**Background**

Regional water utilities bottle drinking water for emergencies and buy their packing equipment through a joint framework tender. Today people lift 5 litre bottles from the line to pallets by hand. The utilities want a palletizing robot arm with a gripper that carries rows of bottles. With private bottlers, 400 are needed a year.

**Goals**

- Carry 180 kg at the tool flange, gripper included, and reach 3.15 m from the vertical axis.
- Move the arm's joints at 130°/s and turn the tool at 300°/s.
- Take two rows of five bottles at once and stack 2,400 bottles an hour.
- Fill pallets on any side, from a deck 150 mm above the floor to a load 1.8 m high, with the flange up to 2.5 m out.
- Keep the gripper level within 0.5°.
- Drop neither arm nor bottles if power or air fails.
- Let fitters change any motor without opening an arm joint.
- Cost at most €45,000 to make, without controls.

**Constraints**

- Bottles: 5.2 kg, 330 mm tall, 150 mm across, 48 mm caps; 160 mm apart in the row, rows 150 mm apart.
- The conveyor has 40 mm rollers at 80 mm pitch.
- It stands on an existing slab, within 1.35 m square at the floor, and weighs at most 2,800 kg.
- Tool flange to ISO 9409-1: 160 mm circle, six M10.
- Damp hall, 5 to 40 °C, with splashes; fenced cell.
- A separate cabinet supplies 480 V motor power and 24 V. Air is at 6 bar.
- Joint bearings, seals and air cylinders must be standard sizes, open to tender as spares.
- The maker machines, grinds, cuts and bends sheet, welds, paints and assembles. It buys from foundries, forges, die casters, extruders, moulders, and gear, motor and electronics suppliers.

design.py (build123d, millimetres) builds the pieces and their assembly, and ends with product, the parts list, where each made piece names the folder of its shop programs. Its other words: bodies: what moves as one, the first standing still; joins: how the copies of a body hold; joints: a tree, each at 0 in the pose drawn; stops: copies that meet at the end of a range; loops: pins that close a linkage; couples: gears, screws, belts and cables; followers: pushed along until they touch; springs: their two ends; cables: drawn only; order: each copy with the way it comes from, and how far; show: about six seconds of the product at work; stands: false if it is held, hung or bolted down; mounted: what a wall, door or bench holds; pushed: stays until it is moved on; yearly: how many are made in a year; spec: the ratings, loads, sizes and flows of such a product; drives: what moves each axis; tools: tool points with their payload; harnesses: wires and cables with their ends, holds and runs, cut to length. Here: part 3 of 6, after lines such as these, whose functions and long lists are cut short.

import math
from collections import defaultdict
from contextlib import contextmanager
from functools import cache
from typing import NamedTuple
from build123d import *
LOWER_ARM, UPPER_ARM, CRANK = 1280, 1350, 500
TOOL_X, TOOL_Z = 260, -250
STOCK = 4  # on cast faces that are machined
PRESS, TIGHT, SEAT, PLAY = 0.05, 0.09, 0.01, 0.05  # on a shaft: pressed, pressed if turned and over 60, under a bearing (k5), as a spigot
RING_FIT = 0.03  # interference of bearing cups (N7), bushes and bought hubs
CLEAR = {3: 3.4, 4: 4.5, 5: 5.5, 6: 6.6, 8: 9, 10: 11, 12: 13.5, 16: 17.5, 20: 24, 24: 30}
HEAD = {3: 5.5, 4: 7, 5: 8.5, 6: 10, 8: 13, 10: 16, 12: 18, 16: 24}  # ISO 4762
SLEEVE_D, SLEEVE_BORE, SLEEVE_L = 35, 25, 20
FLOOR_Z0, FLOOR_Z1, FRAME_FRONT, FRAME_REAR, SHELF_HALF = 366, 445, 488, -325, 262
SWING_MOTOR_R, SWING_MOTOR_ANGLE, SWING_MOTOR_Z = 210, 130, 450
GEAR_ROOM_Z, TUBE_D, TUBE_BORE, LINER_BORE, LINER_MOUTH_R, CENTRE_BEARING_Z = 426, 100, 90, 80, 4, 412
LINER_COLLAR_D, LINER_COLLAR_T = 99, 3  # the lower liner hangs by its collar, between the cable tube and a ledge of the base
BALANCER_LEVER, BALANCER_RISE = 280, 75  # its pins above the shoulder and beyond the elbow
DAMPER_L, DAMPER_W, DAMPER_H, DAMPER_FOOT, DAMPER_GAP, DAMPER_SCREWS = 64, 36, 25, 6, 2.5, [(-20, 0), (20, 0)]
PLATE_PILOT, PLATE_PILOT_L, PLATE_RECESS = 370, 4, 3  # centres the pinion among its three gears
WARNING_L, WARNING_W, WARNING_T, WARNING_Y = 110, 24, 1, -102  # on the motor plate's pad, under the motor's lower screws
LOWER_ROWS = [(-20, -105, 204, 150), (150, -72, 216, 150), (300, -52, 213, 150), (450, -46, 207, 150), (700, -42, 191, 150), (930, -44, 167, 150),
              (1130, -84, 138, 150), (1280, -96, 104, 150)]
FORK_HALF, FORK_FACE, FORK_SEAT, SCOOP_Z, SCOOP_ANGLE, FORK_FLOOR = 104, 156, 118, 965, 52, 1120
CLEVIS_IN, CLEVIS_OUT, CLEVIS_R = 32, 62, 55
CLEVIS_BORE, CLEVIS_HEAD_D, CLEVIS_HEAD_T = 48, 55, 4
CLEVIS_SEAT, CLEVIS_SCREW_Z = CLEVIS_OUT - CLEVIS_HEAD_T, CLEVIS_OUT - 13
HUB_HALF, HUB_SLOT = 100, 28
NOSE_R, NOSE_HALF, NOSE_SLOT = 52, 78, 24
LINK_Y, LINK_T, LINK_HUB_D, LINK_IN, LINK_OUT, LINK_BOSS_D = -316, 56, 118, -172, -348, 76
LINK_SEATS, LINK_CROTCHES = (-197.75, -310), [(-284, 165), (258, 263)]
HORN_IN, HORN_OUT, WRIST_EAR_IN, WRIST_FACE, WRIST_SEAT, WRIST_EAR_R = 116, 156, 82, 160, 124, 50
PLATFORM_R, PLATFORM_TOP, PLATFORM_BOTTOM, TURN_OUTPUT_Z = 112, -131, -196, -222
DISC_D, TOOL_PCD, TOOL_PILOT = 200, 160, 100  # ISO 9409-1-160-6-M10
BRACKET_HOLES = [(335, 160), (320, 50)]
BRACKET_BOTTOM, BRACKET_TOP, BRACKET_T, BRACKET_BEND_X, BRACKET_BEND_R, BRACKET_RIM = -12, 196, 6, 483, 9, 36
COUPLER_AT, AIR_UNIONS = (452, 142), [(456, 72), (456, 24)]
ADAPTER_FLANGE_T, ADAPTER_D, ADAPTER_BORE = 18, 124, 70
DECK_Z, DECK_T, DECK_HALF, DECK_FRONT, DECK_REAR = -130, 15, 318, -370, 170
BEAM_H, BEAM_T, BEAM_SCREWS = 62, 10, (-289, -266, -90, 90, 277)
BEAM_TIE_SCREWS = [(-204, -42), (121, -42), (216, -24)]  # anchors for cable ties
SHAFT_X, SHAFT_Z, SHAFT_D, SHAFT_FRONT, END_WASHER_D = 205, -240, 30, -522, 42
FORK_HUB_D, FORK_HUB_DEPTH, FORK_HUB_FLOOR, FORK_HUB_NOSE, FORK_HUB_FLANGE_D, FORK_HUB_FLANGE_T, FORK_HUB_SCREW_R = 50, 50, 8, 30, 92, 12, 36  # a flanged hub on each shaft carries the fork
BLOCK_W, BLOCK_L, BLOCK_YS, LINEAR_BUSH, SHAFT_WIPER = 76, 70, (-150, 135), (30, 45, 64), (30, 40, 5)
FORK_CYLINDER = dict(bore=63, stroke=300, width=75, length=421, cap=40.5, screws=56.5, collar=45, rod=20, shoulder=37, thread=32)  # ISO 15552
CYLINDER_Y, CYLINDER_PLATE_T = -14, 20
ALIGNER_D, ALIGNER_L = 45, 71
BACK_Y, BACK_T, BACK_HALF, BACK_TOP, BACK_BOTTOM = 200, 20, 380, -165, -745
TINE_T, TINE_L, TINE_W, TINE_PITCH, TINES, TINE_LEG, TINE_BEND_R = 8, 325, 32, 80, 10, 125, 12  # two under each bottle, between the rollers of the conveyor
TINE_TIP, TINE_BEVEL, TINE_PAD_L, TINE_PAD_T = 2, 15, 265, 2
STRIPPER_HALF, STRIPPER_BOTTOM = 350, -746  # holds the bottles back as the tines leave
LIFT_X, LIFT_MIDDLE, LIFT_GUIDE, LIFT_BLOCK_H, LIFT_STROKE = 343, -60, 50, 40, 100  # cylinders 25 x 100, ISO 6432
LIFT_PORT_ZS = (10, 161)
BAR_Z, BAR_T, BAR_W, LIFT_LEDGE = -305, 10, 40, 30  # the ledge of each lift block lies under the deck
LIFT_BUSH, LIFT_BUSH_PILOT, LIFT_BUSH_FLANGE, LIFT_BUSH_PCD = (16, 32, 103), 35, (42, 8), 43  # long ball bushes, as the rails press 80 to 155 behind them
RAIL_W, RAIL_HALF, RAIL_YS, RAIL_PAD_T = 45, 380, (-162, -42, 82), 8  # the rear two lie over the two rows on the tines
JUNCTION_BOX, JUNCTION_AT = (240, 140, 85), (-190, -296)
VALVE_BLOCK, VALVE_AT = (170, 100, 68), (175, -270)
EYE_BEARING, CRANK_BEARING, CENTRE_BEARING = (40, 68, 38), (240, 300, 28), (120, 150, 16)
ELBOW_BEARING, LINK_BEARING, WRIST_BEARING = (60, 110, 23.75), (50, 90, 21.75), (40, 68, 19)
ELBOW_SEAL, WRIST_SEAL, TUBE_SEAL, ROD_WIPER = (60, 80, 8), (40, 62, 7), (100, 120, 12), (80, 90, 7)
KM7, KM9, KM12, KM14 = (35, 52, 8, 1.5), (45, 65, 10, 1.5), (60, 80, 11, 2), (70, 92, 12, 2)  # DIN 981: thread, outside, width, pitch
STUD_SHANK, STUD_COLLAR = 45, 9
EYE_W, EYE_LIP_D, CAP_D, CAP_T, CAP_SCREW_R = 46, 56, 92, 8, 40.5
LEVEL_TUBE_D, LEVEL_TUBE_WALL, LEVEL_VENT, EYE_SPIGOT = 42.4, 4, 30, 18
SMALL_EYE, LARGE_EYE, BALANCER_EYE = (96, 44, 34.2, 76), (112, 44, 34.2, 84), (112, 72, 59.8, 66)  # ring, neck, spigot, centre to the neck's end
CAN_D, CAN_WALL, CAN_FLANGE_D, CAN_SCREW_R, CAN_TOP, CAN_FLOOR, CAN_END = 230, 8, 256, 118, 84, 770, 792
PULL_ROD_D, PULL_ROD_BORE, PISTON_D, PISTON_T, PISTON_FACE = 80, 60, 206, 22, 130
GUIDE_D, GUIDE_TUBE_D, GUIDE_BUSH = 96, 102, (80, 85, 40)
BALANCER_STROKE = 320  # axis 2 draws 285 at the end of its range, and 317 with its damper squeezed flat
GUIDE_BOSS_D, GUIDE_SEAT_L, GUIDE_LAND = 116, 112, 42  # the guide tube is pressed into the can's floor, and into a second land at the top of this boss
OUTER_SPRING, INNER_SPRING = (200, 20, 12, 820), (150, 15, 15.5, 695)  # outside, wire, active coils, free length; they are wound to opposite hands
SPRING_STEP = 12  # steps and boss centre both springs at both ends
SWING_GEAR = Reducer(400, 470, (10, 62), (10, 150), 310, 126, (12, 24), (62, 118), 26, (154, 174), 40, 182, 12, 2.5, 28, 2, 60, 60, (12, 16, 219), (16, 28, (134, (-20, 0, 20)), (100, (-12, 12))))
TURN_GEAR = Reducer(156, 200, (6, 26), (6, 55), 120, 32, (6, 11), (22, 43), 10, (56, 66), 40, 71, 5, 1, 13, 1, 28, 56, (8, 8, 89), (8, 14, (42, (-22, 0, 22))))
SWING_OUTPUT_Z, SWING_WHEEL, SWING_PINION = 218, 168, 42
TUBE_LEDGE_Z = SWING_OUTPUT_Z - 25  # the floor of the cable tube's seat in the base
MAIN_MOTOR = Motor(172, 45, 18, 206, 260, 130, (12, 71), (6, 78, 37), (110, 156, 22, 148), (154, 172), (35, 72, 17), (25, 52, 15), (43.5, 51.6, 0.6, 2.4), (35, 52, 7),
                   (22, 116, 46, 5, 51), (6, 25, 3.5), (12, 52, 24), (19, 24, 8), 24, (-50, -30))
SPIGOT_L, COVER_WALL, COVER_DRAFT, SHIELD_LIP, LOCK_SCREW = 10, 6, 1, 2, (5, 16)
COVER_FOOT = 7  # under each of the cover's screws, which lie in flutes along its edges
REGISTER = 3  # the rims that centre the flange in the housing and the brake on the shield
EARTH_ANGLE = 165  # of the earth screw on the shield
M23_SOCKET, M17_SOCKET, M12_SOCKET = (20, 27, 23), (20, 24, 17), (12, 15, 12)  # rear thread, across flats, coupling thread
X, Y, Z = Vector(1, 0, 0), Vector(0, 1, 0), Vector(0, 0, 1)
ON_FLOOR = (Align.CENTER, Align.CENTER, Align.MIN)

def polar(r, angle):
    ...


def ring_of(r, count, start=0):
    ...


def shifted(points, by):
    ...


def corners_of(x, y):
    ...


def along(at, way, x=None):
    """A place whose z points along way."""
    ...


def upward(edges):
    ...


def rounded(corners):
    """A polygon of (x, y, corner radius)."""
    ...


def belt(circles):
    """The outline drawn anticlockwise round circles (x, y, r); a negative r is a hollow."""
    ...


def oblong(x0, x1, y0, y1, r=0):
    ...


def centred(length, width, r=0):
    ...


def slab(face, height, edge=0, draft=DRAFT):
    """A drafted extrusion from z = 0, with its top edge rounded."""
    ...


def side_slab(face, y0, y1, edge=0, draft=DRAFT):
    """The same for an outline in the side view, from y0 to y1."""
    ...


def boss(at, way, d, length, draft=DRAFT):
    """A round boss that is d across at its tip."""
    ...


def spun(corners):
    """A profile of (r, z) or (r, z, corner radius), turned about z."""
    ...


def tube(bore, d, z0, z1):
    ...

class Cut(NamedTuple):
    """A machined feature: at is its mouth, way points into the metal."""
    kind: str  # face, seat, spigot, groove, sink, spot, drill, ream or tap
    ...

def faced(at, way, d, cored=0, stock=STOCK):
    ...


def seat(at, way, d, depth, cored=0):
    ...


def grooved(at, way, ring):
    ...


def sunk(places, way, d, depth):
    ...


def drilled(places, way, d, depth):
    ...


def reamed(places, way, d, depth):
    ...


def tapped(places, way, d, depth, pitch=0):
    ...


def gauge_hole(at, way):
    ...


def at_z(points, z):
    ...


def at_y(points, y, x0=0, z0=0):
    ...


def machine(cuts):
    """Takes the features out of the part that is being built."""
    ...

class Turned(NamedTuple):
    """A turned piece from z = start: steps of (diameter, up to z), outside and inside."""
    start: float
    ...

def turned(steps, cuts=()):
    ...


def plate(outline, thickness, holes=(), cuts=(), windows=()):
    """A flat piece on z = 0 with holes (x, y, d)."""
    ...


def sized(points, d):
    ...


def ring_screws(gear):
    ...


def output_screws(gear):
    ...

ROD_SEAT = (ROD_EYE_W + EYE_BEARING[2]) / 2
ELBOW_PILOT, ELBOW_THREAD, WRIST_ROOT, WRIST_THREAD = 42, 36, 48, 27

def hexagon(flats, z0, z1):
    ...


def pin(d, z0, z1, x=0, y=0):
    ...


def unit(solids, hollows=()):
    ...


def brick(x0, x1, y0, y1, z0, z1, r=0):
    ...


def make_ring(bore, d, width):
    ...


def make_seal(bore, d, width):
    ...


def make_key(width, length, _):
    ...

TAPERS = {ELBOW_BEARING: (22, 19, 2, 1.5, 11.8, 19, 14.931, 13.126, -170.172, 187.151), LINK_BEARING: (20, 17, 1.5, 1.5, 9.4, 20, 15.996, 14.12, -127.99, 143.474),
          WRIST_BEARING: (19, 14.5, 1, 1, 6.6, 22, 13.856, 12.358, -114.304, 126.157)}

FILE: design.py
def make_taper_ring(size, outer):
    """The cup's back lies on z = 0, the cone's back at the full width."""
    (bore, d, width), (cone_w, cup_w, cone_edge, cup_edge, roller, count, race, lean, apex, reach) = size, TAPERS[size]
    tan = lambda angle: math.tan(math.radians(angle))
    with BuildPart() as ring:
        if outer:
            Cylinder(d / 2, cup_w, align=ON_FLOOR)
            fillet(ring.edges().filter_by(GeomType.CIRCLE).sort_by(Axis.Z)[0], cup_edge)
            Cone(0.04 - apex * tan(race), 0.04 + (cup_w - apex) * tan(race), cup_w, align=ON_FLOOR, mode=Mode.SUBTRACT)
        else:
            low, high, long = width - 0.87 * cone_w, width - 0.19 * cone_w, 0.68 * cone_w
            r_low, r_high = ((z - apex) * tan(2 * lean - race) + 0.05 for z in (low, high))
            cage, flare = (bore + d) / 4 + 0.2 * roller, 0.41 * cone_w * tan(lean)
            with Locations((0, 0, (low + high) / 2)):
                Cone(cage - flare, cage + flare, 0.82 * cone_w)
                Cone(cage - flare - 0.12 * roller, cage + flare - 0.12 * roller, 0.82 * cone_w, mode=Mode.SUBTRACT)
            with Locations([Rot(0, 0, 360 * k / count) * Pos(0, 0, apex) * Rot(0, lean, 0) * Pos(0, 0, reach) for k in range(count)]):
                Cone((reach - long / 2) * tan(race - lean), (reach + long / 2) * tan(race - lean), long)
            add(spun([(bore / 2, width - cone_w), (r_low + 0.12 * roller, width - cone_w), (r_low + 0.12 * roller, low), (r_low, low), (r_high, high), (r_high + 0.35 * roller, high),
                      (r_high + 0.35 * roller, width), (bore / 2, width, cone_edge)]))
    return ring.part


def make_oil_plug():
    return unit([pin(16, -12, 0), pin(21, 0, 3)], [hexagon(8, -4, 3)])


def make_taper_plug(d, length):
    return unit([pin(d, -length, 0)], [hexagon(d / 2, -length / 2, 0)])


def make_lid_plug():
    return unit([pin(12, -12, 0), pin(18, 0, 3)], [brick(-10, 10, -1, 1, 1.2, 3)])


def make_drain_coupling():
    strap = Pos(0, -34, 28) * Rot(0, 90, 0) * Pos(0, 0, -1.5) * (slab(oblong(-13, 13, -32, 26, 12), 3, draft=0) - slab(oblong(-10, 10, -29, 23, 9), 3, draft=0))
    return unit([pin(16, -12, 0), hexagon(27, 0, 9), pin(24, 9, 40), pin(33, 16, 28), pin(33, 38, 50), strap])


def make_prop_warning():
    return plate(centred(WARNING_L, WARNING_W, 3), WARNING_T)


def make_damper():
    return unit([slab(centred(DAMPER_L, DAMPER_W, 5), DAMPER_H, 3)], [[pin(CLEAR[6], 0, DAMPER_H, x, y) for x, y in DAMPER_SCREWS], [pin(HEAD[6] + 1, DAMPER_FOOT, DAMPER_H, x, y) for x, y in DAMPER_SCREWS]])


def make_grease_nipple():  # DIN 3405, flush type
    return unit([pin(6, -5.5, 0), hexagon(7, 0, 3)], [spun([(0, 1), (1, 1), (2.8, 3), (0, 3)])])


# ================================================================ Reducers
def gear_outline(module, teeth, phase):
    """One tooth points at the angle phase; straight flanks."""
    r, points = module * teeth / 2, []
    for k in range(teeth):
        flank = [(r - 1.25 * module, 0.95), (r, 0.73), (r + module, 0.28)]
        points += [(*polar(radius, phase + 360 * k / teeth + s * math.degrees(half * module / radius)), 0) for s in (-1, 1) for radius, half in flank[::-s]]
    return rounded(points)


def toothed(module, teeth, phase, z0, z1):
    return Solid.extrude(Pos(0, 0, z0) * gear_outline(module, teeth, phase), (0, 0, z1 - z0))


def crank_centres(gear):
    return ring_of(gear.crank_r, 3, 60)


def disc_span(gear, s):
    middle = sum(gear.discs) / 2
    return (gear.discs[0] + 0.2, middle - 0.1) if s > 0 else (middle + 0.1, gear.discs[1] - 0.2)


def main_bearing_zs(gear):
    return gear.discs[0] - gear.bearing_w, gear.discs[1]


def ball_track(gear, z, play=0):
    r = 0.4 * gear.bearing_w
    return spun([(gear.output_d / 2 + 0.6 * r + x, z + gear.bearing_w / 2 + dz) for x, dz in ring_of(r + play, 8, 22.5)])


def make_reducer_case(gear):
    size, bore = gear.ring_screws[0], 2 * gear.pin_r + gear.pin_d
    with BuildPart() as case:
        add([tube(bore, gear.body_d - PLAY, *gear.case), tube(bore, gear.flange_d, *gear.flange)])
        with BuildSketch(Plane.XY.offset(gear.discs[0])):
            Circle(bore / 2 + 1)
            Circle(gear.pin_r, mode=Mode.SUBTRACT)
            with PolarLocations(gear.pin_r, gear.pins):
                Circle(gear.pin_d / 2)
        extrude(amount=gear.discs[1] - gear.discs[0])
        if gear.gears[0] < gear.case[1]:
            add(pin(2 * gear.crank_r + gear.module * (gear.planet + 5), gear.gears[0] - 2, gear.case[1]), mode=Mode.SUBTRACT)
            add(pin(PLATE_PILOT, gear.case[1] - PLATE_PILOT_L - 1, gear.case[1]), mode=Mode.SUBTRACT)
        else:
            machine(sunk(at_z(ring_screws(gear), gear.flange[0]), Z, HEAD[size] + 2, size + 1))
        add([pin(CLEAR[size], *gear.flange, x, y) for x, y in ring_screws(gear)], mode=Mode.SUBTRACT)
    return case.part


def make_reducer_carrier(gear):
    (size, depth), top = gear.output_screws[:2], gear.discs[1] + gear.bearing_w + 2
    return unit([tube(gear.bore, gear.output_d - PLAY, 0, gear.discs[0]), tube(gear.bore, gear.output_d - PLAY, gear.discs[1], top), *[pin(2 * gear.journal_d, *gear.discs, x, y) for x, y in ring_of(gear.crank_r, 3)],
                 *([] if gear is SWING_GEAR else [pin(gear.bore + 2, 2, 8)])],
                [[pin(gear.journal_d + 0.06, gear.discs[0] - gear.bearing_w, top, x, y) for x, y in crank_centres(gear)], [pin(size, 0, depth, x, y) for x, y in output_screws(gear)],
                 [ball_track(gear, z, 0.05) for z in main_bearing_zs(gear)]])


def make_reducer_bearing(gear):
    return unit([tube(gear.output_d + 0.8 * gear.bearing_w, 2 * gear.pin_r + gear.pin_d, 0, gear.bearing_w), ball_track(gear, 0)])


def make_reducer_seal(gear):
    return make_seal(gear.output_d - PLAY, 2 * gear.pin_r + gear.pin_d, gear.seal[1] - gear.seal[0])


def make_reducer_crank(gear):
    return unit([pin(gear.journal_d, gear.discs[0] - gear.bearing_w + 0.2, gear.gears[1]), *[pin(1.8 * gear.journal_d, *disc_span(gear, s), s * gear.throw) for s in (1, -1)],
                 toothed(gear.module, gear.planet, 240 + 180 / gear.planet, *gear.gears)])


def make_reducer_disc(gear, s):
    def point(t):
        centre = Vector(polar(gear.pin_r, t)) - Vector(polar(s * gear.throw, gear.pins * t))
        normal = (Vector(polar(gear.pin_r, t)) - Vector(polar(s * gear.throw * gear.pins, gear.pins * t))).normalized()
        return centre - normal * (gear.pin_d / 2 + 0.2)

    lobes, (z0, z1) = gear.pins - 1, disc_span(gear, s)
    with BuildPart() as disc:
        with BuildSketch(Plane.XY.offset(z0)):
            add(upward([Edge.make_three_point_arc(*[point(360 * (k + f) / (4 * lobes)) for f in (-0.5, 0, 0.5)]) for k in range(4 * lobes)]))
            Circle(gear.bore / 2, mode=Mode.SUBTRACT)
            with PolarLocations(gear.crank_r, 3):
                Circle(gear.journal_d + gear.throw + 0.5, mode=Mode.SUBTRACT)
            with Locations(crank_centres(gear)):
                Circle(0.9 * gear.journal_d + 0.03, mode=Mode.SUBTRACT)
        extrude(amount=z1 - z0)
    return disc.part


def make_centre_gear():
    gear, (z0, z1) = SWING_GEAR, (SWING_MOTOR_Z - SWING_OUTPUT_Z + z for z in MAIN_MOTOR.teeth)
    top, hub, (bore, _, width) = gear.discs[1] + gear.bearing_w + 2, CENTRE_BEARING_Z - SWING_OUTPUT_Z, CENTRE_BEARING
    return unit([pin(gear.bore - 0.06, top - 20, top + 1), pin(gear.bore + 12, top + 0.1, top + 5), pin(112, top, z0), toothed(gear.module, gear.sun, 60, *gear.gears),
                 toothed(gear.module, SWING_WHEEL, SWING_MOTOR_ANGLE, z0, z1) - pin(300, hub - 4, z1), pin(bore + 8, z0, hub), pin(bore + SEAT, hub, hub + width)], [pin(TUBE_D + 3, 0, hub + width)])


def make_pinion(motor, module, teeth):
    flats, depth, size = motor.drive
    return unit([toothed(module, teeth, 0, *motor.teeth), pin(motor.seal[0] - 2, motor.teeth[1], -SPIGOT_L - 2), pin(motor.pilot_d + 0.02, -SPIGOT_L - 2, depth / 2 - SPIGOT_L - 2.5),
                 hexagon(flats - PLAY, -SPIGOT_L - 2, depth - SPIGOT_L - 4)],
                [pin(CLEAR[size], motor.teeth[0], depth), pin(HEAD[size] + 1, motor.teeth[0], motor.teeth[0] + size)])


# ================================================================ Motors
def octagon(width, bevel, r=0):
    a, b = width / 2, width / 2 - bevel
    return [(x, y, r) for x, y in ((a, -b), (a, b), (b, a), (-b, a), (-a, b), (-a, -b), (-b, -a), (b, -a))]


def tie_screws(motor):
    return corners_of(*motor.tie[1:])


def flange_steps(motor):
    t, bore = motor.flange_t, motor.stator[1]
    return Turned(-SPIGOT_L, [(motor.spigot_d - PLAY, 0), (math.ceil(1.4 * motor.width), t), (bore - PLAY, t + REGISTER)],
                  [(motor.seal[1], t - motor.front_bearing[2]), (motor.front_bearing[1], t), (bore - 6, t + REGISTER)])


def motor_mount_holes(motor):
    return drilled(at_z(corners_of(motor.mount[1], motor.mount[1]), 0), Z, CLEAR[motor.mount[0]], motor.flange_t + 0.5)


def motor_flange_cuts(motor):
    size = motor.tie[0]
    return (grooved((0, 0, 0), Z, "Main" if motor is MAIN_MOTOR else "Wrist") + sunk(at_z(tie_screws(motor), 0), Z, HEAD[size] + 1, size + 1)
            + drilled(at_z(tie_screws(motor), size + 1), Z, CLEAR[size], motor.flange_t - size))


def motor_flange(motor):
    with BuildPart() as flange:
        with BuildSketch(Plane.XY.offset(-SPIGOT_L)):
            RectangleRounded(motor.width, motor.width, motor.width / 2 - motor.mount[1])
        extrude(amount=SPIGOT_L + motor.flange_t + REGISTER)
        add(turned(flange_steps(motor)), mode=Mode.INTERSECT)
        machine(motor_flange_cuts(motor) + motor_mount_holes(motor))
    return flange.part


def housing_bore(motor):
    """The stator lies against one side of a shoulder, the shield against the other."""
    d = motor.stator[1]
    return Turned(motor.flange_t, [(motor.width * 2, motor.housing_end)], [(d, motor.stator[3] - 14), (d - 2, motor.shield[0]), (d + 4, motor.housing_end)])


def lock_screw(motor):
    """On the underside; its tip keeps the shield from turning under the brake's torque."""
    return Vector(0, -motor.width / 2, sum(motor.shield) / 2)


def motor_housing_cuts(motor):
    size = motor.tie[0]
    return (tapped(at_z(tie_screws(motor), motor.flange_t), Z, size, 3 * size) + tapped(at_z(tie_screws(motor), motor.housing_end), -Z, size, 3 * size)
            + tapped([lock_screw(motor)], Y, *LOCK_SCREW))


def motor_housing(motor):
    with BuildPart() as housing:
        extrude(Pos(0, 0, motor.flange_t) * rounded(octagon(motor.width, motor.bevel)), motor.housing_end - motor.flange_t)
        add(turned(housing_bore(motor)), mode=Mode.INTERSECT)
        machine(motor_housing_cuts(motor))
    return housing.part


def rotor_seat(motor):
    return motor.front_bearing[0] + 8


def rear_bearing_end(motor):
    return motor.shield[1] - SHIELD_LIP - motor.wave[3]


def resolver_span(motor):
    start = motor.shield[1] + motor.brake[2] - 6
    return start, start + motor.resolver[2]


def key_place(motor):
    _, length, depth = motor.key
    return along((motor.brake[0] / 2 - depth, 0, motor.shield[1] + 2 + length / 2), X, Z)


def motor_shaft(motor):
    flats, depth, _ = motor.drive
    start, rear, (shoulder, top) = -SPIGOT_L - 2, rear_bearing_end(motor), resolver_span(motor)
    return Turned(start, [(motor.front_bearing[0] + SEAT, motor.flange_t), (rotor_seat(motor) + RING_FIT, motor.stator[3] - 10), (motor.rear_bearing[0] + 6, rear - motor.rear_bearing[2]),
                          (motor.rear_bearing[0] + SEAT, rear), (motor.brake[0] + RING_FIT, shoulder), (motor.resolver[0] - 0.02, top - 1)],
                  [(motor.pilot_d, start + depth / 2), (flats, start + depth + 4), (0, top - 1)])


def motor_shaft_cuts(motor):
    _, depth, size = motor.drive
    return tapped([(0, 0, depth + 2 - SPIGOT_L)], Z, size, 2.5 * size) + tapped([(0, 0, motor_shaft(motor).end)], -Z, 4, 10)


def rotor_shaft(motor):
    with BuildPart() as shaft:
        add(turned(motor_shaft(motor), motor_shaft_cuts(motor)))
        add([hexagon(motor.drive[0] + 0.02, -SPIGOT_L - 2, motor.drive[1] - SPIGOT_L - 2), key_place(motor) * make_key(*motor.key)], mode=Mode.SUBTRACT)
    return shaft.part


def motor_shield(motor):
    start, top = motor.shield
    return Turned(start, [(motor.stator[1] + 4 + TIGHT, top + REGISTER)], [(motor.rear_bearing[1], top - SHIELD_LIP), (motor.wave[0], top), (motor.brake[1], top + REGISTER)])


def brake_screws(motor):
    return ring_of(motor.brake[4], 3, 30)


def lead_hole(motor):
    """Where the stator's leads pass the shield: y and diameter."""
    return (motor.brake[1] + motor.stator[1]) / 4, (motor.stator[1] - motor.brake[1]) / 2 - 3


def earth_point(motor):
    return Vector(*polar(lead_hole(motor)[0], EARTH_ANGLE), motor.shield[1] + REGISTER)


def motor_shield_cuts(motor):
    y, d = lead_hole(motor)
    thick = motor.shield[1] - motor.shield[0]
    return (tapped(at_z(brake_screws(motor), motor.shield[1]), -Z, motor.brake[3], thick + 2) + drilled([(0, y, motor.shield[1] + REGISTER)], -Z, d, thick + REGISTER + 1)
            + tapped([earth_point(motor)], -Z, 4, 10) + drilled([lock_screw(motor)], Y, LOCK_SCREW[0] + 0.2, LOCK_SCREW[1] + 1))


def bearing_shield(motor):
    return turned(motor_shield(motor), motor_shield_cuts(motor))


def socket_places(motor):
    """Power and signal outlets in the cover's underside."""
    z = (motor.length - motor.housing_end - COVER_WALL) / 2
    out = Vector(0, *polar(1, 180 - COVER_DRAFT))
    return [along((x, z * math.tan(math.radians(COVER_DRAFT)) - motor.width / 2, motor.housing_end + z), out) for x in (-11, 16)]


def motor_cover_cuts(motor):
    size, feet = motor.tie[0], at_z(tie_screws(motor), motor.housing_end + COVER_FOOT)
    return faced((0, 0, motor.housing_end), Z, 1.2 * motor.width, stock=2) + [Cut("spot", Vector(at) + Z * 2, -Z, HEAD[size] + 2, 2) for at in feet] + drilled(feet, -Z, CLEAR[size], COVER_FOOT + 1)


def socket_holes(motor):
    return [cut for place, socket in zip(socket_places(motor), (M23_SOCKET, M12_SOCKET)) for cut in tapped([place.position], -place.z_axis.direction, socket[0], COVER_WALL + 4, 1.5)]


def flute_width(motor):
    return HEAD[motor.tie[0]] + 3


@cache
def motor_cover_room(motor):
    height, flute = motor.length - motor.housing_end, flute_width(motor)
    with BuildPart() as room:
        add(Pos(0, 0, motor.housing_end - 2) * slab(rounded(octagon(motor.width - 2 * COVER_WALL, motor.bevel - 3, 6)), height + 2 - COVER_WALL, 3, COVER_DRAFT))
        add([boss((x, y, motor.length), -Z, flute + 2 * COVER_WALL - 1, height + 3, COVER_DRAFT) for x, y in tie_screws(motor)], mode=Mode.SUBTRACT)
    return room.part


@cache
def motor_cover_casting(motor):
    height, flute = motor.length - motor.housing_end, flute_width(motor)
    with BuildPart() as casting:
        add(Pos(0, 0, motor.housing_end - 2) * slab(rounded(octagon(motor.width + 4 * math.tan(math.radians(COVER_DRAFT)), motor.bevel, 6)), height + 2, 3, COVER_DRAFT))
        add(motor_cover_room(motor), mode=Mode.SUBTRACT)
        add([Pos(0, 0, motor.housing_end + COVER_FOOT + 2) * slab(belt([(x, y, flute / 2), (1.3 * x, 1.3 * y, flute)]), height, draft=-COVER_DRAFT) for x, y in tie_screws(motor)], mode=Mode.SUBTRACT)
    return casting.part


def motor_cover(motor):
    with BuildPart() as cover:
        add(motor_cover_casting(motor))
        machine(motor_cover_cuts(motor) + socket_holes(motor))
    return cover.part


def make_stator(motor):
    bore, d, z0, z1 = motor.stator
    return unit([tube(bore, d - 0.1, z0 + 14, z1 - 14), spun([(bore / 2 + 3, z0, 4), (d / 2 - 4, z0, 4), (d / 2 - 4, z1 - 4, 4), (bore / 2 + 3, z1 - 4, 4)])],
                [[Rot(0, 0, 30 * k) * brick(bore / 2 - 1, bore / 2 + 2.5, -1.5, 1.5, z0, z1) for k in range(12)]])


def make_rotor(motor):
    bore, _, z0, z1 = motor.stator
    return unit([tube(rotor_seat(motor), bore - 1.6, z0 + 14, z1 - 14)], [[Rot(0, 0, 45 * k) * brick(bore / 2 - 4, bore, -1.5, 1.5, z0, z1) for k in range(8)]])


def make_brake_body(motor):
    bore, d, length, size, r = motor.brake
    return unit([tube(bore + 12, d - PLAY, 0, length)], [pin(2 * r - size - 4, 5, 12), tube(d - 2, d + 2, 18, 18.5), pin(motor.resolver[1], length - 6, length), [pin(CLEAR[size], 0, length, x, y) for x, y in brake_screws(motor)]])


def make_brake_disc(motor):
    bore, _, _, size, r = motor.brake
    width, length, depth = motor.key
    return unit([tube(bore, bore + 10, 1, length + 3), tube(bore, 2 * r - size - 6, 5.1, 11.9)], [brick(0, bore / 2 + width - depth + 0.3, -width / 2, width / 2, 0, length + 4)])


def make_resolver(motor, fixed):
    bore, d, length = motor.resolver
    return make_ring(0.6 * d + 0.6, d - 0.04, length) if fixed else make_ring(bore, 0.6 * d, length)


# ================================================================ Pivots and levelling rods
def nut_end(nut, z):
    """Steps of the relief and the thread for a lock nut that bears at z."""
    return [(nut[0] - 1.6 * nut[3], z - 0.5), (nut[0], z + nut[2] + 1.5)]


def hollowed(steps, d, floor):
    return steps._replace(inner=[(0, floor), (d, steps.end)])


def socketed(steps, flats):
    """With the bore for a hexagon socket in its end, by which it is tightened."""
    return hollowed(steps, flats, steps.end - flats - 4)


def stub_shaft(steps):
    flats = steps.inner[-1][0]
    with BuildPart() as shaft:
        add(turned(steps))
        add(hexagon(flats + SOCKET_PLAY, steps.end - flats, steps.end), mode=Mode.SUBTRACT)
    return shaft.part


SOCKET_PLAY = 0.1
STUD_NUT, STUD_SCREW_Z = STUD_COLLAR + EYE_BEARING[2], 26  # a screw through each stud holds its collar on the casting
STUD = hollowed(Turned(-STUD_SHANK, [(EYE_BEARING[0] + PRESS, 0), (47, STUD_COLLAR), (EYE_BEARING[0] + SEAT, STUD_NUT - 3.5), *nut_end(KM7, STUD_NUT)]), HEAD[12] + 2, STUD_SCREW_Z)
STUD_CUTS = drilled([(0, 0, -STUD_SHANK)], Z, CLEAR[12], STUD_SHANK + STUD_SCREW_Z + 1)
ELBOW_NUT, WRIST_NUT, LINK_NUT = FORK_SEAT + ELBOW_BEARING[2], WRIST_SEAT + WRIST_BEARING[2], LINK_BEARING[2] - LINK_SEATS[1]
ELBOW_ROOT = HUB_HALF - ELBOW_PILOT
# Tightened to 900 N m at the elbow and 400 N m at the wrist, the shafts stand on their shoulders with 125 and 75 kN
FAR_ELBOW_SHAFT = socketed(Turned(HUB_SLOT + 1, [(ELBOW_THREAD, ELBOW_ROOT - 4), (ELBOW_THREAD - 3.2, ELBOW_ROOT), (ELBOW_BEARING[0] - 0.02, HUB_HALF), (ELBOW_BEARING[0] + SEAT, ELBOW_NUT - 4.5),
                                                 *nut_end(KM12, ELBOW_NUT)]), 22)
LINK_SHOULDER_D, LINK_SHOULDER, LINK_SHOULDER_R = 57, -LINK_SEATS[0] - LINK_BEARING[2], 1.5  # abutment and fillet of a 30210 bearing
ELBOW_RELIEF_R = 1  # DIN 76; the near shaft is bent by the link, so the relief of its KM12 thread is rounded too
NEAR_ELBOW_SHAFT = socketed(Turned(FAR_ELBOW_SHAFT.start, FAR_ELBOW_SHAFT.outer + [(LINK_SHOULDER_D, LINK_SHOULDER), (LINK_BEARING[0] + SEAT, LINK_NUT - 3.5), *nut_end(KM9, LINK_NUT)]), 22)
NEAR_ELBOW_FILLETS = {LINK_SHOULDER: LINK_SHOULDER_R, **{z: ELBOW_RELIEF_R for _, z in FAR_ELBOW_SHAFT.outer[-3:-1]}}  # the radius in the corner at each z
WRIST_SHAFT = socketed(Turned(NOSE_SLOT + 1, [(WRIST_THREAD, WRIST_ROOT - 4), (WRIST_THREAD - 3.2, WRIST_ROOT), (WRIST_BEARING[0] - 0.02, NOSE_HALF), (WRIST_BEARING[0] + SEAT, WRIST_NUT - 3.5),
                                              *nut_end(KM7, WRIST_NUT)]), 17)
# One screw clamps the bearing's inner ring between the shoulders of pin and sleeve, whose heads lie in the ears
CLEVIS_PIN = Turned(7 - CLEVIS_SCREW_Z, [(EYE_BEARING[0] - 0.02, -EYE_BEARING[2] / 2 + 1), (EYE_BEARING[0] + SEAT, EYE_BEARING[2] / 2), (CLEVIS_BORE + 0.03, CLEVIS_SEAT), (CLEVIS_HEAD_D, CLEVIS_OUT)])
CLEVIS_PIN_CUTS = tapped([(0, 0, CLEVIS_PIN.start)], Z, 12, 26) + tapped([(0, 0, CLEVIS_OUT)], -Z, 16, 24)  # the second for the puller
CLEVIS_SLEEVE = Turned(EYE_BEARING[2] / 2, [(CLEVIS_BORE + PRESS, CLEVIS_SEAT + 0.2), (CLEVIS_HEAD_D, CLEVIS_OUT)],
                       [(EYE_BEARING[0], CLEVIS_SCREW_Z - 6), (0, CLEVIS_SCREW_Z), (HEAD[12] + 2, CLEVIS_OUT)])
CLEVIS_SLEEVE_CUTS = drilled([(0, 0, CLEVIS_SCREW_Z)], -Z, CLEAR[12], 7)
BEARING_RING = Turned(0, [(EYE_BEARING[1] - RING_FIT + TIGHT, ROD_SEAT - EYE_BEARING[2])], [(59, ROD_SEAT - EYE_BEARING[2])])
V_RING = (105, 118, 8)  # shaft, outside, fitted width
ELBOW_RING = Turned(-6, [(ELBOW_BEARING[1] - RING_FIT + TIGHT, 0), (120, 8), (V_RING[0], 13)], [(90, 6), (58, 13)])
LINK_CAP = Turned(-4, [(LINK_BEARING[1] - RING_FIT + TIGHT, 0), (LINK_HUB_D - 12, 2), (LINK_HUB_D - 2, 6)])  # a lever goes under the rims of these caps
WRIST_CAP = Turned(-6, [(WRIST_BEARING[1] - RING_FIT + TIGHT, 0), (77, 1.5), (84, 4)])
EYE_CAP = Turned(-4, [(EYE_BEARING[1] - PLAY, 0), (CAP_D, CAP_T), (58, CAP_T + 3)], [(57, 6.5), (0, CAP_T + 3)])
CAP_SCREWS = ring_of(CAP_SCREW_R, 3)
EYE_CAP_CUTS = sunk(at_z(CAP_SCREWS, CAP_T), -Z, HEAD[4] + 1, 4.5) + drilled(at_z(CAP_SCREWS, CAP_T - 4.5), -Z, CLEAR[4], CAP_T - 4)
SLEEVE = Turned(-SLEEVE_L, [(SLEEVE_D + PRESS, 0), (SLEEVE_D - PLAY, SLEEVE_L - 2)], [(SLEEVE_BORE, SLEEVE_L - 2)])
CABLE_TUBE = Turned(TUBE_LEDGE_Z + LINER_COLLAR_T, [(TUBE_D + TIGHT, SWING_OUTPUT_Z), (TUBE_D, FLOOR_Z1 + 2)], [(TUBE_BORE, FLOOR_Z1 + 2)])
TUBE_LINER = Turned(-50, [(TUBE_BORE + TIGHT, 0), (LINER_COLLAR_D, LINER_COLLAR_T), (TUBE_BORE + 4, LINER_COLLAR_T + 10)])
EYE_CUTS = (faced((0, 0, EYE_W / 2), -Z, 104, stock=1) + seat((0, 0, EYE_W / 2), -Z, EYE_BEARING[1], EYE_W - 4, cored=EYE_BEARING[1] - 3) + tapped(at_z(CAP_SCREWS, EYE_W / 2), -Z, 4, 11))


@cache
def eye_casting(ring, neck, spigot, length):
    with BuildPart() as casting:
        add(spun([(0, -EYE_W / 2), (ring / 2, -EYE_W / 2, 5), (ring / 2, EYE_W / 2 - 2, 1.5), (CAP_D / 2, EYE_W / 2 - 2), (CAP_D / 2, EYE_W / 2 + 1), (0, EYE_W / 2 + 1)]))
        root = [(21.5, 35), (21.5, ring / 2 + 1), (neck / 2, length - 6)] if neck > EYE_W else [(22.5, 35), (22.5, ring / 2 + 1)]
        add(along((0, 0, 0), X) * spun([(0, 35), *root, (neck / 2, length), (spigot / 2, length), (spigot / 2, length + EYE_SPIGOT - 1), (spigot / 2 - 1, length + EYE_SPIGOT), (0, length + EYE_SPIGOT)]))
        if neck < EYE_W:
            loft([Plane.YZ.offset(x) * Face(Wire([Edge.make_ellipse(wide, high)])) for x, wide, high in ((0.32 * ring, 0.37 * ring, 20), (0.52 * ring, 25.5, 20), (length - 4, 21, 20))])
        add([pin(EYE_BEARING[1] - 3, 5 - EYE_W / 2, EYE_W), pin(EYE_LIP_D + 3, -EYE_W, EYE_W)], mode=Mode.SUBTRACT)
    return casting.part


def eye(sizes):
    with BuildPart() as piece:
        add(eye_casting(*sizes))
        machine(EYE_CUTS)
    return piece.part


def make_tube_liner():  # one in each mouth of the cable tube; the harness slides on them as axis 1 turns
    with BuildPart() as liner:
        add(turned(TUBE_LINER))
        add(pin(LINER_BORE, TUBE_LINER.start, TUBE_LINER.end), mode=Mode.SUBTRACT)
        fillet(liner.edges().filter_by(GeomType.CIRCLE).sort_by(SortBy.RADIUS)[:2], LINER_MOUTH_R)
    return liner.part


LOWER_TUBE_L, UPPER_TUBE_L = LOWER_ARM - 2 * SMALL_EYE[3], UPPER_ARM - 2 * LARGE_EYE[3]
CABLE_BAR_D = 7.94  # 5/16 inch
BAR_LENGTHS = {"Lower arm": 2 * LOWER_ROWS[0][3], "Wrist": 2 * HORN_OUT}


def level_tube_vents(length):
    """They let the air out as the eyes are welded on."""
    return drilled(at_y([(0, LEVEL_VENT), (0, length - LEVEL_VENT)], -LEVEL_TUBE_D / 2), Y, 4, LEVEL_TUBE_D + 1)


def level_tube(length):
    with BuildPart() as rod_tube:
        add(tube(LEVEL_TUBE_D - 2 * LEVEL_TUBE_WALL, LEVEL_TUBE_D, 0, length))
        machine(level_tube_vents(length))
    return rod_tube.part


def cable_bar(length):
    return unit([pin(CABLE_BAR_D, -length / 2, length / 2)])


# ================================================================ Balancer
BALANCER_SHORTEST = LOWER_ARM + BALANCER_RISE - BALANCER_LEVER
CAN_SCREWS = ring_of(CAN_SCREW_R, 8, 22.5)
GUIDE_TOP, GUIDE_SEAT = PISTON_FACE + BALANCER_STROKE, CAN_END - GUIDE_SEAT_L
JACK_HOLES = ring_of(80, 2, 90)  # before and behind the eye, clear of the trunnion; M12 x 50 screws here take up the springs for fitting and removal
CAN_CUTS = tapped(at_z(CAN_SCREWS, CAN_TOP), Z, 8, 18)
CAN_LID = Turned(BALANCER_EYE[3], [(CAN_FLANGE_D, CAN_TOP), (CAN_D - 2 * CAN_WALL + 4 - PLAY, CAN_TOP + 6)], [(BALANCER_EYE[2] + 0.2, CAN_TOP), (KM14[1] + 8, CAN_TOP + 6)])
CAN_LID_CUTS = drilled(at_z(CAN_SCREWS, BALANCER_EYE[3]), Z, CLEAR[8], 20) + tapped(at_z(JACK_HOLES, BALANCER_EYE[3]), Z, 12, 28)
OUTER_STEP_D, INNER_STEP_D = (d - 2 * wire - 2 for d, wire, _, _ in (OUTER_SPRING, INNER_SPRING))
PISTON = Turned(PISTON_FACE - PISTON_T, [(PISTON_D, PISTON_FACE), (OUTER_STEP_D, PISTON_FACE + SPRING_STEP), (INNER_STEP_D, PISTON_FACE + 2 * SPRING_STEP)],
                [(KM14[0] + 0.1, PISTON_FACE), (GUIDE_TUBE_D + 4, PISTON_FACE + 2 * SPRING_STEP)])
PULL_ROD = Turned(CAN_TOP + 7, [(KM14[0], PISTON.start + 0.5), (KM14[0] - 3.2, PISTON.start + 4.5), (KM14[0] + PLAY, PISTON_FACE), (PULL_ROD_D, BALANCER_SHORTEST - BALANCER_EYE[3])],
                  [(PULL_ROD_BORE, BALANCER_SHORTEST - BALANCER_EYE[3])])
LOWER_BUSH = CAN_FLOOR - 2 - GUIDE_BUSH[2]  # between the two lands, whose grip would close it
GUIDE = Turned(GUIDE_TOP, [(GUIDE_TUBE_D, GUIDE_SEAT), (GUIDE_D + TIGHT, CAN_END)],
               [(GUIDE_BUSH[1], GUIDE_TOP + GUIDE_BUSH[2]), (PULL_ROD_D + 3, LOWER_BUSH), (GUIDE_BUSH[1], LOWER_BUSH + GUIDE_BUSH[2]), (GUIDE_BUSH[1] + 2, CAN_END - ROD_WIPER[2]), (ROD_WIPER[1], CAN_END)])


@cache
def can_casting():
    r, bore, land, relief = CAN_D / 2, CAN_D / 2 - CAN_WALL, GUIDE_D / 2 - STOCK, GUIDE_D / 2 + 2
    with BuildPart() as casting:
        add(spun([(bore, CAN_TOP - STOCK), (CAN_FLANGE_D / 2, CAN_TOP - STOCK + 0.6), (CAN_FLANGE_D / 2, CAN_TOP + 28, 3), (r, CAN_TOP + 42, 8), (r, CAN_END - 5, 8), (GUIDE_D / 2 + 16, CAN_END - 3),
                  (GUIDE_D / 2 + 14, CAN_END + STOCK - 0.6), (land, CAN_END + STOCK), (land, CAN_FLOOR), (relief, CAN_FLOOR), (relief, GUIDE_SEAT + GUIDE_LAND), (land, GUIDE_SEAT + GUIDE_LAND),
                  (land, GUIDE_SEAT), (GUIDE_BOSS_D / 2, GUIDE_SEAT, 5), (GUIDE_BOSS_D / 2, CAN_FLOOR - SPRING_STEP, 2), (OUTER_STEP_D / 2 - 1, CAN_FLOOR - SPRING_STEP, 2),
                  (OUTER_STEP_D / 2 - 1, CAN_FLOOR, 2), (bore, CAN_FLOOR, 5)]))
    return casting.part


def make_balancer_can():
    with BuildPart() as can:
        add(can_casting())
        add(turned(Turned(CAN_TOP, [(CAN_FLANGE_D + 10, CAN_END)], [(CAN_D - 2 * CAN_WALL + 4, CAN_TOP + 8), (GUIDE_D, CAN_END)])), mode=Mode.INTERSECT)
        machine(CAN_CUTS)
    return can.part


def coil_spring(sizes, length):
    d, wire, _, _ = sizes
    return make_ring(d - 2 * wire, d, length)


# ================================================================ Tool disc and wrist bracket
DISC_T = TURN_OUTPUT_Z - TOOL_Z
TOOL_SCREWS, TOOL_DOWEL = ring_of(TOOL_PCD / 2, 6, 30), (TOOL_PCD / 2, 0)
TOOL_DISC = Turned(0, [(DISC_D, DISC_T - 6), (144, DISC_T + 4)], [(TOOL_PILOT, 8), (0, DISC_T), (TURN_GEAR.output_d, DISC_T + 4)])
TOOL_DISC_CUTS = (sunk(at_z(output_screws(TURN_GEAR), 8), Z, HEAD[8] + 1, 8) + drilled(at_z(output_screws(TURN_GEAR), 16), Z, CLEAR[8], 13) + tapped(at_z(TOOL_SCREWS, 0), Z, 10, DISC_T - 3)
                  + reamed([(*TOOL_DOWEL, 0)], Z, 10, 12))
TOOL_DISC_GAUGE = gauge_hole((-DISC_D / 2, 0, 11), X)
COUPLER_SCREWS = [(COUPLER_AT[0], COUPLER_AT[1] + s * 30) for s in (-1, 1)]


def bracket_web(end):
    outline = [(300, 25, 8), (400, BRACKET_BOTTOM, 8), (end, BRACKET_BOTTOM, 0), (end, BRACKET_TOP, 0), (315, BRACKET_TOP, 8)]
    return plate(rounded(outline), BRACKET_T, sized(BRACKET_HOLES, CLEAR[8]) + sized(COUPLER_SCREWS, CLEAR[6]) + sized(AIR_UNIONS, 20.5) + [(*COUPLER_AT, 26)])


def make_wrist_bracket():
    x, inside = BRACKET_BEND_X - 1, BRACKET_BEND_X + BRACKET_BEND_R
    rim = [(x, 0, 0), (inside + BRACKET_T, 0, BRACKET_BEND_R + BRACKET_T), (inside + BRACKET_T, BRACKET_RIM, 0), (inside, BRACKET_RIM, 0), (inside, BRACKET_T, BRACKET_BEND_R), (x, BRACKET_T, 0)]
    with BuildPart() as bracket:
        add(bracket_web(x))
        add(side_slab(rounded(rim), BRACKET_TOP, BRACKET_BOTTOM, draft=0))
    return bracket.part

# ================================================================ Gripper
DECK_UNDER, DECK_MIDDLE = DECK_Z - DECK_T, DECK_Z - DECK_T / 2
ADAPTER = Turned(DECK_Z, [(ADAPTER_D, -ADAPTER_FLANGE_T), (DISC_D, 0), (TOOL_PILOT - PLAY, 6)], [(ADAPTER_BORE, 6)])
DECK_SCREW_R = 50
DECK_SCREWS, DECK_DOWELS = ring_of(DECK_SCREW_R, 6, 30), ring_of(DECK_SCREW_R, 2)
ADAPTER_CUTS = (drilled(at_z(TOOL_SCREWS, 0), -Z, CLEAR[10], ADAPTER_FLANGE_T + 1) + reamed([(*TOOL_DOWEL, 0)], -Z, 10, ADAPTER_FLANGE_T + 1)
                + tapped(at_z(DECK_SCREWS, DECK_Z), Z, 10, 26) + reamed(at_z(DECK_DOWELS, DECK_Z), Z, 10, 13))
BLOCK_SCREWS = [(-22, 0), (22, 0)]
BLOCKS = [(s * SHAFT_X, y) for s in (-1, 1) for y in BLOCK_YS]
CYLINDER_PLATE_SCREWS = [(x, CYLINDER_Y + CYLINDER_PLATE_T / 2) for x in (-85, 85)]
JUNCTION_SCREWS, VALVE_SCREWS = [(-90, 0), (90, 0)], [(-60, 0), (60, 0)]
HOSE_POST_SCREWS = (-11.5, 11.5)
RIGHT_POST_Y = DECK_FRONT + 40
LIFT_SCREWS, LIFT_GUIDES = (-22, 22), [(0, -LIFT_GUIDE), (0, LIFT_GUIDE)]
DECK_CUTS = ([cut for y, way in ((DECK_FRONT, Y), (DECK_REAR, -Y)) for cut in tapped([(x, y, DECK_T / 2) for x in BEAM_SCREWS], way, 6, 15)]
             + [cut for s in (-1, 1) for cut in tapped([(s * DECK_HALF, LIFT_MIDDLE + y, DECK_T / 2) for y in LIFT_SCREWS], X * -s, 6, 15)]
             + drilled([(s * (DECK_HALF - LIFT_LEDGE / 2), LIFT_MIDDLE + y, 0) for s in (-1, 1) for _, y in LIFT_GUIDES], Z, CLEAR[8], DECK_T + 1)
             + tapped([(DECK_HALF, RIGHT_POST_Y + y, DECK_T / 2) for y in HOSE_POST_SCREWS], -X, 6, 15)
             + reamed(at_z(DECK_DOWELS, 0), Z, 10, DECK_T + 1) + reamed(at_z(BLOCKS, 0), Z, 8, DECK_T + 1)  # dowels set the adapter, and the spacing of the bush blocks
             + drilled(at_z(shifted(JUNCTION_SCREWS, JUNCTION_AT) + shifted(VALVE_SCREWS, VALVE_AT), 0), Z, CLEAR[6], DECK_T + 1))
BEAM_CUTS = drilled([(x, -DECK_T / 2, 0) for x in BEAM_SCREWS], Z, CLEAR[6], BEAM_T + 1)
BEAM_TIE_CUTS = tapped(at_z(BEAM_TIE_SCREWS, 0), Z, 6, BEAM_T + 2)


def deck_outline(stock=0):
    return oblong(-DECK_HALF - stock, DECK_HALF + stock, DECK_FRONT - stock, DECK_REAR + stock, 3 + stock)


def make_deck(stock=0):  # its edges are milled square: lift blocks, beam and stripper seat on them
    holes = sized(DECK_SCREWS + [p for block in BLOCKS for p in shifted(BLOCK_SCREWS, block)] + CYLINDER_PLATE_SCREWS, CLEAR[10])
    holes += sized(TOOL_SCREWS, HEAD[10] + 2)  # the flange's screws and their key pass here
    windows = [oblong(x - 75, x + 75, -95, 60, 25) for x in (-195, 195)] + [oblong(-45, 45, -200, -105, 25)]
    return plate(deck_outline(stock), DECK_T, holes, DECK_CUTS, windows)


def make_beam():
    outline = [(-DECK_HALF, 0, 2), (-DECK_HALF, -20, 2), (60 - DECK_HALF, -BEAM_H, 4), (DECK_HALF - 60, -BEAM_H, 4), (DECK_HALF, -20, 2), (DECK_HALF, 0, 2)]
    return plate(rounded(outline), BEAM_T, cuts=BEAM_CUTS + BEAM_TIE_CUTS)


BLOCK_DROP = DECK_UNDER - SHAFT_Z
BLOCK_OUTLINE = [(-BLOCK_W / 2, BLOCK_DROP, 0), (-BLOCK_W / 2, -20, 0), (-20, -BLOCK_W / 2, 0), (20, -BLOCK_W / 2, 0), (BLOCK_W / 2, -20, 0), (BLOCK_W / 2, BLOCK_DROP, 0)]
KEEPER_SCREWS = [(-24, 22), (24, 22)]  # their washers, or the stripper, shut the bush in
BLOCK_CUTS = (seat((0, 0, BLOCK_L), -Z, LINEAR_BUSH[1], LINEAR_BUSH[2] + 0.2) + seat((0, 0, 0), Z, SHAFT_WIPER[1], 7) + tapped([(x, BLOCK_DROP, BLOCK_L / 2) for x, _ in BLOCK_SCREWS], -Y, 10, 24)
              + tapped(at_z(KEEPER_SCREWS, BLOCK_L), -Z, 8, 18) + reamed([(0, BLOCK_DROP, BLOCK_L / 2)], -Y, 8, 11))


def make_bush_block():
    return plate(rounded(BLOCK_OUTLINE), BLOCK_L, cuts=BLOCK_CUTS)


STRIPPER_SCREWS = [point for s in (-1, 1) for point in shifted(KEEPER_SCREWS, (s * SHAFT_X, SHAFT_Z - DECK_Z))]


def make_stripper():
    half = [(STRIPPER_HALF, STRIPPER_BOTTOM - DECK_Z, 10), (STRIPPER_HALF, -140, 10), (DECK_HALF, -95, 10), (DECK_HALF, 0, 2)]
    holes = sized(STRIPPER_SCREWS, CLEAR[8]) + [(x, SHAFT_Z - DECK_Z, SHAFT_D + 6 if x else ALIGNER_D + 7) for x in (-SHAFT_X, 0, SHAFT_X)]
    return plate(rounded(half + [(-x, y, r) for x, y, r in half[::-1]]), BEAM_T, holes, BEAM_CUTS)


CYLINDER_SCREWS = corners_of(FORK_CYLINDER["screws"] / 2, FORK_CYLINDER["screws"] / 2)
CYLINDER_PLATE_CUTS = tapped([(x, BLOCK_DROP, CYLINDER_PLATE_T / 2) for x, _ in CYLINDER_PLATE_SCREWS], -Y, 10, 24) + drilled(at_z(CYLINDER_SCREWS, 0), Z, CLEAR[8], CYLINDER_PLATE_T + 1)


def make_cylinder_plate(top=BLOCK_DROP):
    outline = [(-102, top, 0), (-102, 50, 10), (-42, -42, 10), (42, -42, 10), (102, 50, 10), (102, top, 0)]
    return plate(rounded(outline), CYLINDER_PLATE_T, [(0, 0, FORK_CYLINDER["collar"] + 0.5)], CYLINDER_PLATE_CUTS)


def make_fork_cylinder():
    c = FORK_CYLINDER
    half, cap, length = c["width"] / 2, c["cap"], c["length"]
    return unit([brick(-half, half, -half, half, -cap, 0, 7), brick(-half, half, -half, half, -length, cap - length, 7), brick(1.5 - half, half - 1.5, 1.5 - half, half - 1.5, cap - length, -cap, 9),
                 pin(c["collar"], -length - 4, 27)],
                [pin(c["bore"], cap - length, -cap), pin(c["rod"] + 0.1, -cap, 27), [pin(8, z - 16, z + 16, x, y) for x, y in CYLINDER_SCREWS for z in (0, -length)],
                 [boss((half, 0, z), -X, 16.66, 10, 0) for z in (-cap / 2, cap / 2 - length)], [Rot(0, 0, a) * brick(half - 5, half, -2.6, 2.6, cap - length, -cap) for a in (0, 90, 180, 270)],
                 [Rot(0, 0, a) * brick(half - 3, half, y - 2, y + 2, -length, -cap) for a in (90, 180, 270) for y in (-14, 14)], [Pos(x, y) * hexagon(9, -length, 4 - length) for x, y in CYLINDER_SCREWS]])


def make_fork_piston():
    c = FORK_CYLINDER
    back = c["cap"] - c["length"]
    return unit([pin(c["bore"] - 0.1, back, -c["cap"] - c["stroke"]), pin(c["rod"], back, c["shoulder"]), pin(16, c["shoulder"], c["shoulder"] + c["thread"])])


def make_rod_aligner():  # it floats, so that the two shafts alone guide the fork
    long = FORK_CYLINDER["thread"]
    return unit([hexagon(27, 0, 26), pin(ALIGNER_D, 26, ALIGNER_L - 8), hexagon(24, ALIGNER_L - 8, ALIGNER_L), pin(16, ALIGNER_L, ALIGNER_L + long)], [pin(16, 0, long + 3)])


FORK_HUB_SEAT = FORK_HUB_DEPTH - FORK_HUB_NOSE  # from the back of the plate to the end of the shaft
FORK_HUB_END, FORK_HUB_SCREWS = FORK_HUB_SEAT + FORK_HUB_FLOOR, ring_of(FORK_HUB_SCREW_R, 4, 45)
FORK_HUB = Turned(-FORK_HUB_NOSE, [(FORK_HUB_D - PLAY, 0), (FORK_HUB_FLANGE_D, FORK_HUB_FLANGE_T), (FORK_HUB_D, FORK_HUB_END)], [(SHAFT_D - RING_FIT, FORK_HUB_SEAT), (0, FORK_HUB_END)])
FORK_HUB_CUTS = drilled(at_z(FORK_HUB_SCREWS, FORK_HUB_FLANGE_T), -Z, CLEAR[10], FORK_HUB_FLANGE_T + 1) + drilled([(0, 0, FORK_HUB_END)], -Z, CLEAR[12], FORK_HUB_FLOOR + 1)
PUSH_L, SHAFT_L = BACK_Y - CYLINDER_Y - FORK_CYLINDER["shoulder"] - ALIGNER_L, BACK_Y + BACK_T + FORK_HUB_SEAT - SHAFT_FRONT
PUSH_ROD = Turned(0, [(28, PUSH_L)])
PUSH_ROD_CUTS = tapped([(0, 0, 0)], Z, 16, 36, 1.5) + tapped([(0, 0, PUSH_L)], -Z, 12, 26)
GUIDE_SHAFT = Turned(0, [(SHAFT_D, SHAFT_L)])
GUIDE_SHAFT_CUTS = tapped([(0, 0, 0)], Z, 12, 26) + tapped([(0, 0, SHAFT_L)], -Z, 12, 26)
END_WASHER = Turned(0, [(END_WASHER_D, 17)], [(CLEAR[12], 5), (HEAD[12] + 2, 17)])
BOTTLE_XS = [2 * TINE_PITCH * k for k in range(-2, 3)]
TINE_SCREWS, FORK_HUBS = [(x, BACK_BOTTOM + z) for x in BOTTLE_XS for z in (40, 90)], [(s * SHAFT_X, SHAFT_Z) for s in (-1, 1)]
BACK_SEATS = [cut for at in at_z(FORK_HUBS, 0) for cut in seat(at, Z, FORK_HUB_D, BACK_T + 0.5)]
BACK_CUTS = (tapped(at_z(TINE_SCREWS, 0), Z, 8, BACK_T + 3) + drilled([(0, SHAFT_Z, 0)], Z, CLEAR[12], BACK_T + 1)
             + tapped(at_z([point for hub in FORK_HUBS for point in shifted(FORK_HUB_SCREWS, hub)], 0), Z, 10, BACK_T + 3))


def make_guide_shaft():
    return turned(GUIDE_SHAFT, GUIDE_SHAFT_CUTS)


def make_fork_hub():
    return turned(FORK_HUB, FORK_HUB_CUTS)


def make_fork_back():
    outline = [(-BACK_HALF, BACK_BOTTOM, 10), (BACK_HALF, BACK_BOTTOM, 10), (BACK_HALF, BACK_TOP - 95, 10), (BACK_HALF - 72, BACK_TOP, 10), (72 - BACK_HALF, BACK_TOP, 10), (-BACK_HALF, BACK_TOP - 95, 10)]
    windows = [oblong(x0, x1, -630, -310, 25) for x0, x1 in ((-330, -270), (-130, 130), (270, 330))]
    return plate(rounded(outline), BACK_T, cuts=BACK_SEATS + BACK_CUTS, windows=windows)


TINE_BACK, TINE_TOP, TINE_HALF = BACK_Y + BACK_T, BACK_BOTTOM - TINE_BEND_R - 2, (TINE_PITCH * (TINES - 1) + TINE_W) / 2


def tine_gaps():
    return [oblong(TINE_PITCH * k + TINE_W - TINE_HALF, TINE_PITCH * (k + 1) - TINE_HALF, -500, BACK_Y - 30, 20) for k in range(TINES - 1)]


def make_tines():
    section = [(BACK_Y - TINE_L, TINE_TOP - TINE_T, 0), (TINE_BACK + TINE_T, TINE_TOP - TINE_T, TINE_BEND_R + TINE_T), (TINE_BACK + TINE_T, TINE_TOP + TINE_LEG, 0), (TINE_BACK, TINE_TOP + TINE_LEG, 0),
               (TINE_BACK, TINE_TOP, TINE_BEND_R), (BACK_Y - TINE_L, TINE_TOP, 0)]
    with BuildPart() as tines:
        extrude(Plane.YZ * rounded(section), TINE_HALF, both=True)
        extrude([Pos(0, 0, TINE_TOP) * gap for gap in tine_gaps()], -TINE_T, mode=Mode.SUBTRACT)
        add(Pos(0, BACK_Y - TINE_L, TINE_TOP - TINE_T + TINE_TIP) * Rot(TINE_BEVEL, 0, 0) * brick(-TINE_HALF - 1, TINE_HALF + 1, -5, 40, 0, TINE_T), mode=Mode.SUBTRACT)
        machine(drilled(at_y(TINE_SCREWS, TINE_BACK), Y, CLEAR[8], TINE_T))
    return tines.part


def make_tine_pad():
    return plate(centred(TINE_W - 2, TINE_PAD_L, 4), TINE_PAD_T)


LIFT_BLOCK_W, LIFT_BLOCK_L = 2 * (LIFT_X - DECK_HALF), 2 * LIFT_GUIDE + 46
LIFT_BLOCK_OUTLINE = oblong(-LIFT_BLOCK_W / 2 - LIFT_LEDGE, LIFT_BLOCK_W / 2, -LIFT_BLOCK_L / 2, LIFT_BLOCK_L / 2, 2)
LIFT_REBATE = oblong(-LIFT_BLOCK_W / 2 - LIFT_LEDGE - 8, -LIFT_BLOCK_W / 2, -LIFT_BLOCK_L / 2 - 14, LIFT_BLOCK_L / 2 + 14, 12)
LEDGE_SCREWS, LIFT_BUSH_SCREWS = shifted(LIFT_GUIDES, (-(LIFT_BLOCK_W + LIFT_LEDGE) / 2, 0)), ring_of(LIFT_BUSH_PCD / 2, 4, 45)
LIFT_BLOCK_SEATS = [cut for at in at_z(LIFT_GUIDES, 0) for cut in seat(at, -Z, LIFT_BUSH[1], LIFT_BLOCK_H + 0.5)]
LIFT_BLOCK_CUTS = (tapped([(0, 0, 0)], -Z, 22, 25, 1.5) + drilled([(0, 0, 0)], -Z, 20.5, LIFT_BLOCK_H + 1) + tapped(at_z(LEDGE_SCREWS, -DECK_T), -Z, 8, LIFT_BLOCK_H - DECK_T + 3)
                   + tapped(at_z([point for guide in LIFT_GUIDES for point in shifted(LIFT_BUSH_SCREWS, guide)], -LIFT_BLOCK_H), Z, 5, 14)
                   + drilled([(LIFT_BLOCK_W / 2, y, -DECK_T / 2) for y in LIFT_SCREWS], -X, CLEAR[6], LIFT_BLOCK_W + 1))
LIFT_SHOULDER = DECK_Z - 28
ROD_COUPLER = Turned(0, [(18, LIFT_SHOULDER - BAR_Z)])
ROD_COUPLER_CUTS = tapped([(0, 0, ROD_COUPLER.end)], -Z, 10, 24, 1.25) + tapped([(0, 0, 0)], Z, 5, 12)
GUIDE_ROD = Turned(0, [(LIFT_BUSH[0], 280)])
GUIDE_ROD_CUTS = tapped([(0, 0, 0)], Z, 8, 18)


def make_lift_block():
    with BuildPart() as block:
        extrude(LIFT_BLOCK_OUTLINE, -LIFT_BLOCK_H)
        extrude(LIFT_REBATE, -DECK_T, mode=Mode.SUBTRACT)
        machine(LIFT_BLOCK_SEATS + LIFT_BLOCK_CUTS)
    return block.part


def make_guide_rod():
    return turned(GUIDE_ROD, GUIDE_ROD_CUTS)


def make_lift_bush():
    (bore, d, length), (width, thick) = LIFT_BUSH, LIFT_BUSH_FLANGE
    return unit([pin(d - 0.02, LIFT_BUSH_PILOT - length, LIFT_BUSH_PILOT), brick(-width / 2, width / 2, -width / 2, width / 2, -thick, 0, 5)],
                [pin(bore + 0.04, -length, length), [pin(CLEAR[5], -thick, 0, x, y) for x, y in LIFT_BUSH_SCREWS]])


def make_lift_cylinder():
    return unit([pin(22, -22, 0), pin(30, 0, 22), pin(26.5, 22, 152), pin(30, 152, 170), pin(16, 170, 188)], [pin(25, 18, 152), pin(10.1, -22, 18), [boss((0, -15, z), Y, 9.73, 7, 0) for z in LIFT_PORT_ZS]])


def make_lift_piston():
    return unit([pin(24.9, 18 + LIFT_STROKE, 152), pin(10, -50, 152)])


CROSS_BAR_CUTS = (sunk([(0, LIFT_MIDDLE, 0)], Z, 10, 5.5) + drilled([(0, LIFT_MIDDLE, 5.5)], Z, CLEAR[5], BAR_T - 4.5)
                  + drilled(at_z(shifted(LIFT_GUIDES, (0, LIFT_MIDDLE)), 0), Z, CLEAR[8], BAR_T + 1))


def make_cross_bar():
    return plate(oblong(-BAR_W / 2, BAR_W / 2, RAIL_YS[0] - 24, RAIL_YS[-1] + 24, 4), BAR_T, [(0, y, CLEAR[8]) for y in RAIL_YS], CROSS_BAR_CUTS)


RAIL_SLOT = [(5, 22.5), (5, 16.5), (10, 16.5), (10, 14), (5, 9), (-5, 9), (-10, 14), (-10, 16.5), (-5, 16.5), (-5, 22.5)]  # 45 x 45, slot 10
RAIL_OUTLINE = [tuple(round(v, 6) for v in Vector(p).rotate(Axis.Z, q))[:2] for q in (0, 90, 180, 270) for p in [(RAIL_W / 2 - 2, RAIL_W / 2), *RAIL_SLOT, (2 - RAIL_W / 2, RAIL_W / 2)]]


def make_rail():
    return plate(rounded(sized(RAIL_OUTLINE, 0)), 2 * RAIL_HALF)


def make_rail_pad():
    return plate(oblong(-RAIL_HALF, RAIL_HALF, 2 - RAIL_W / 2, RAIL_W / 2 - 2, 2), RAIL_PAD_T)
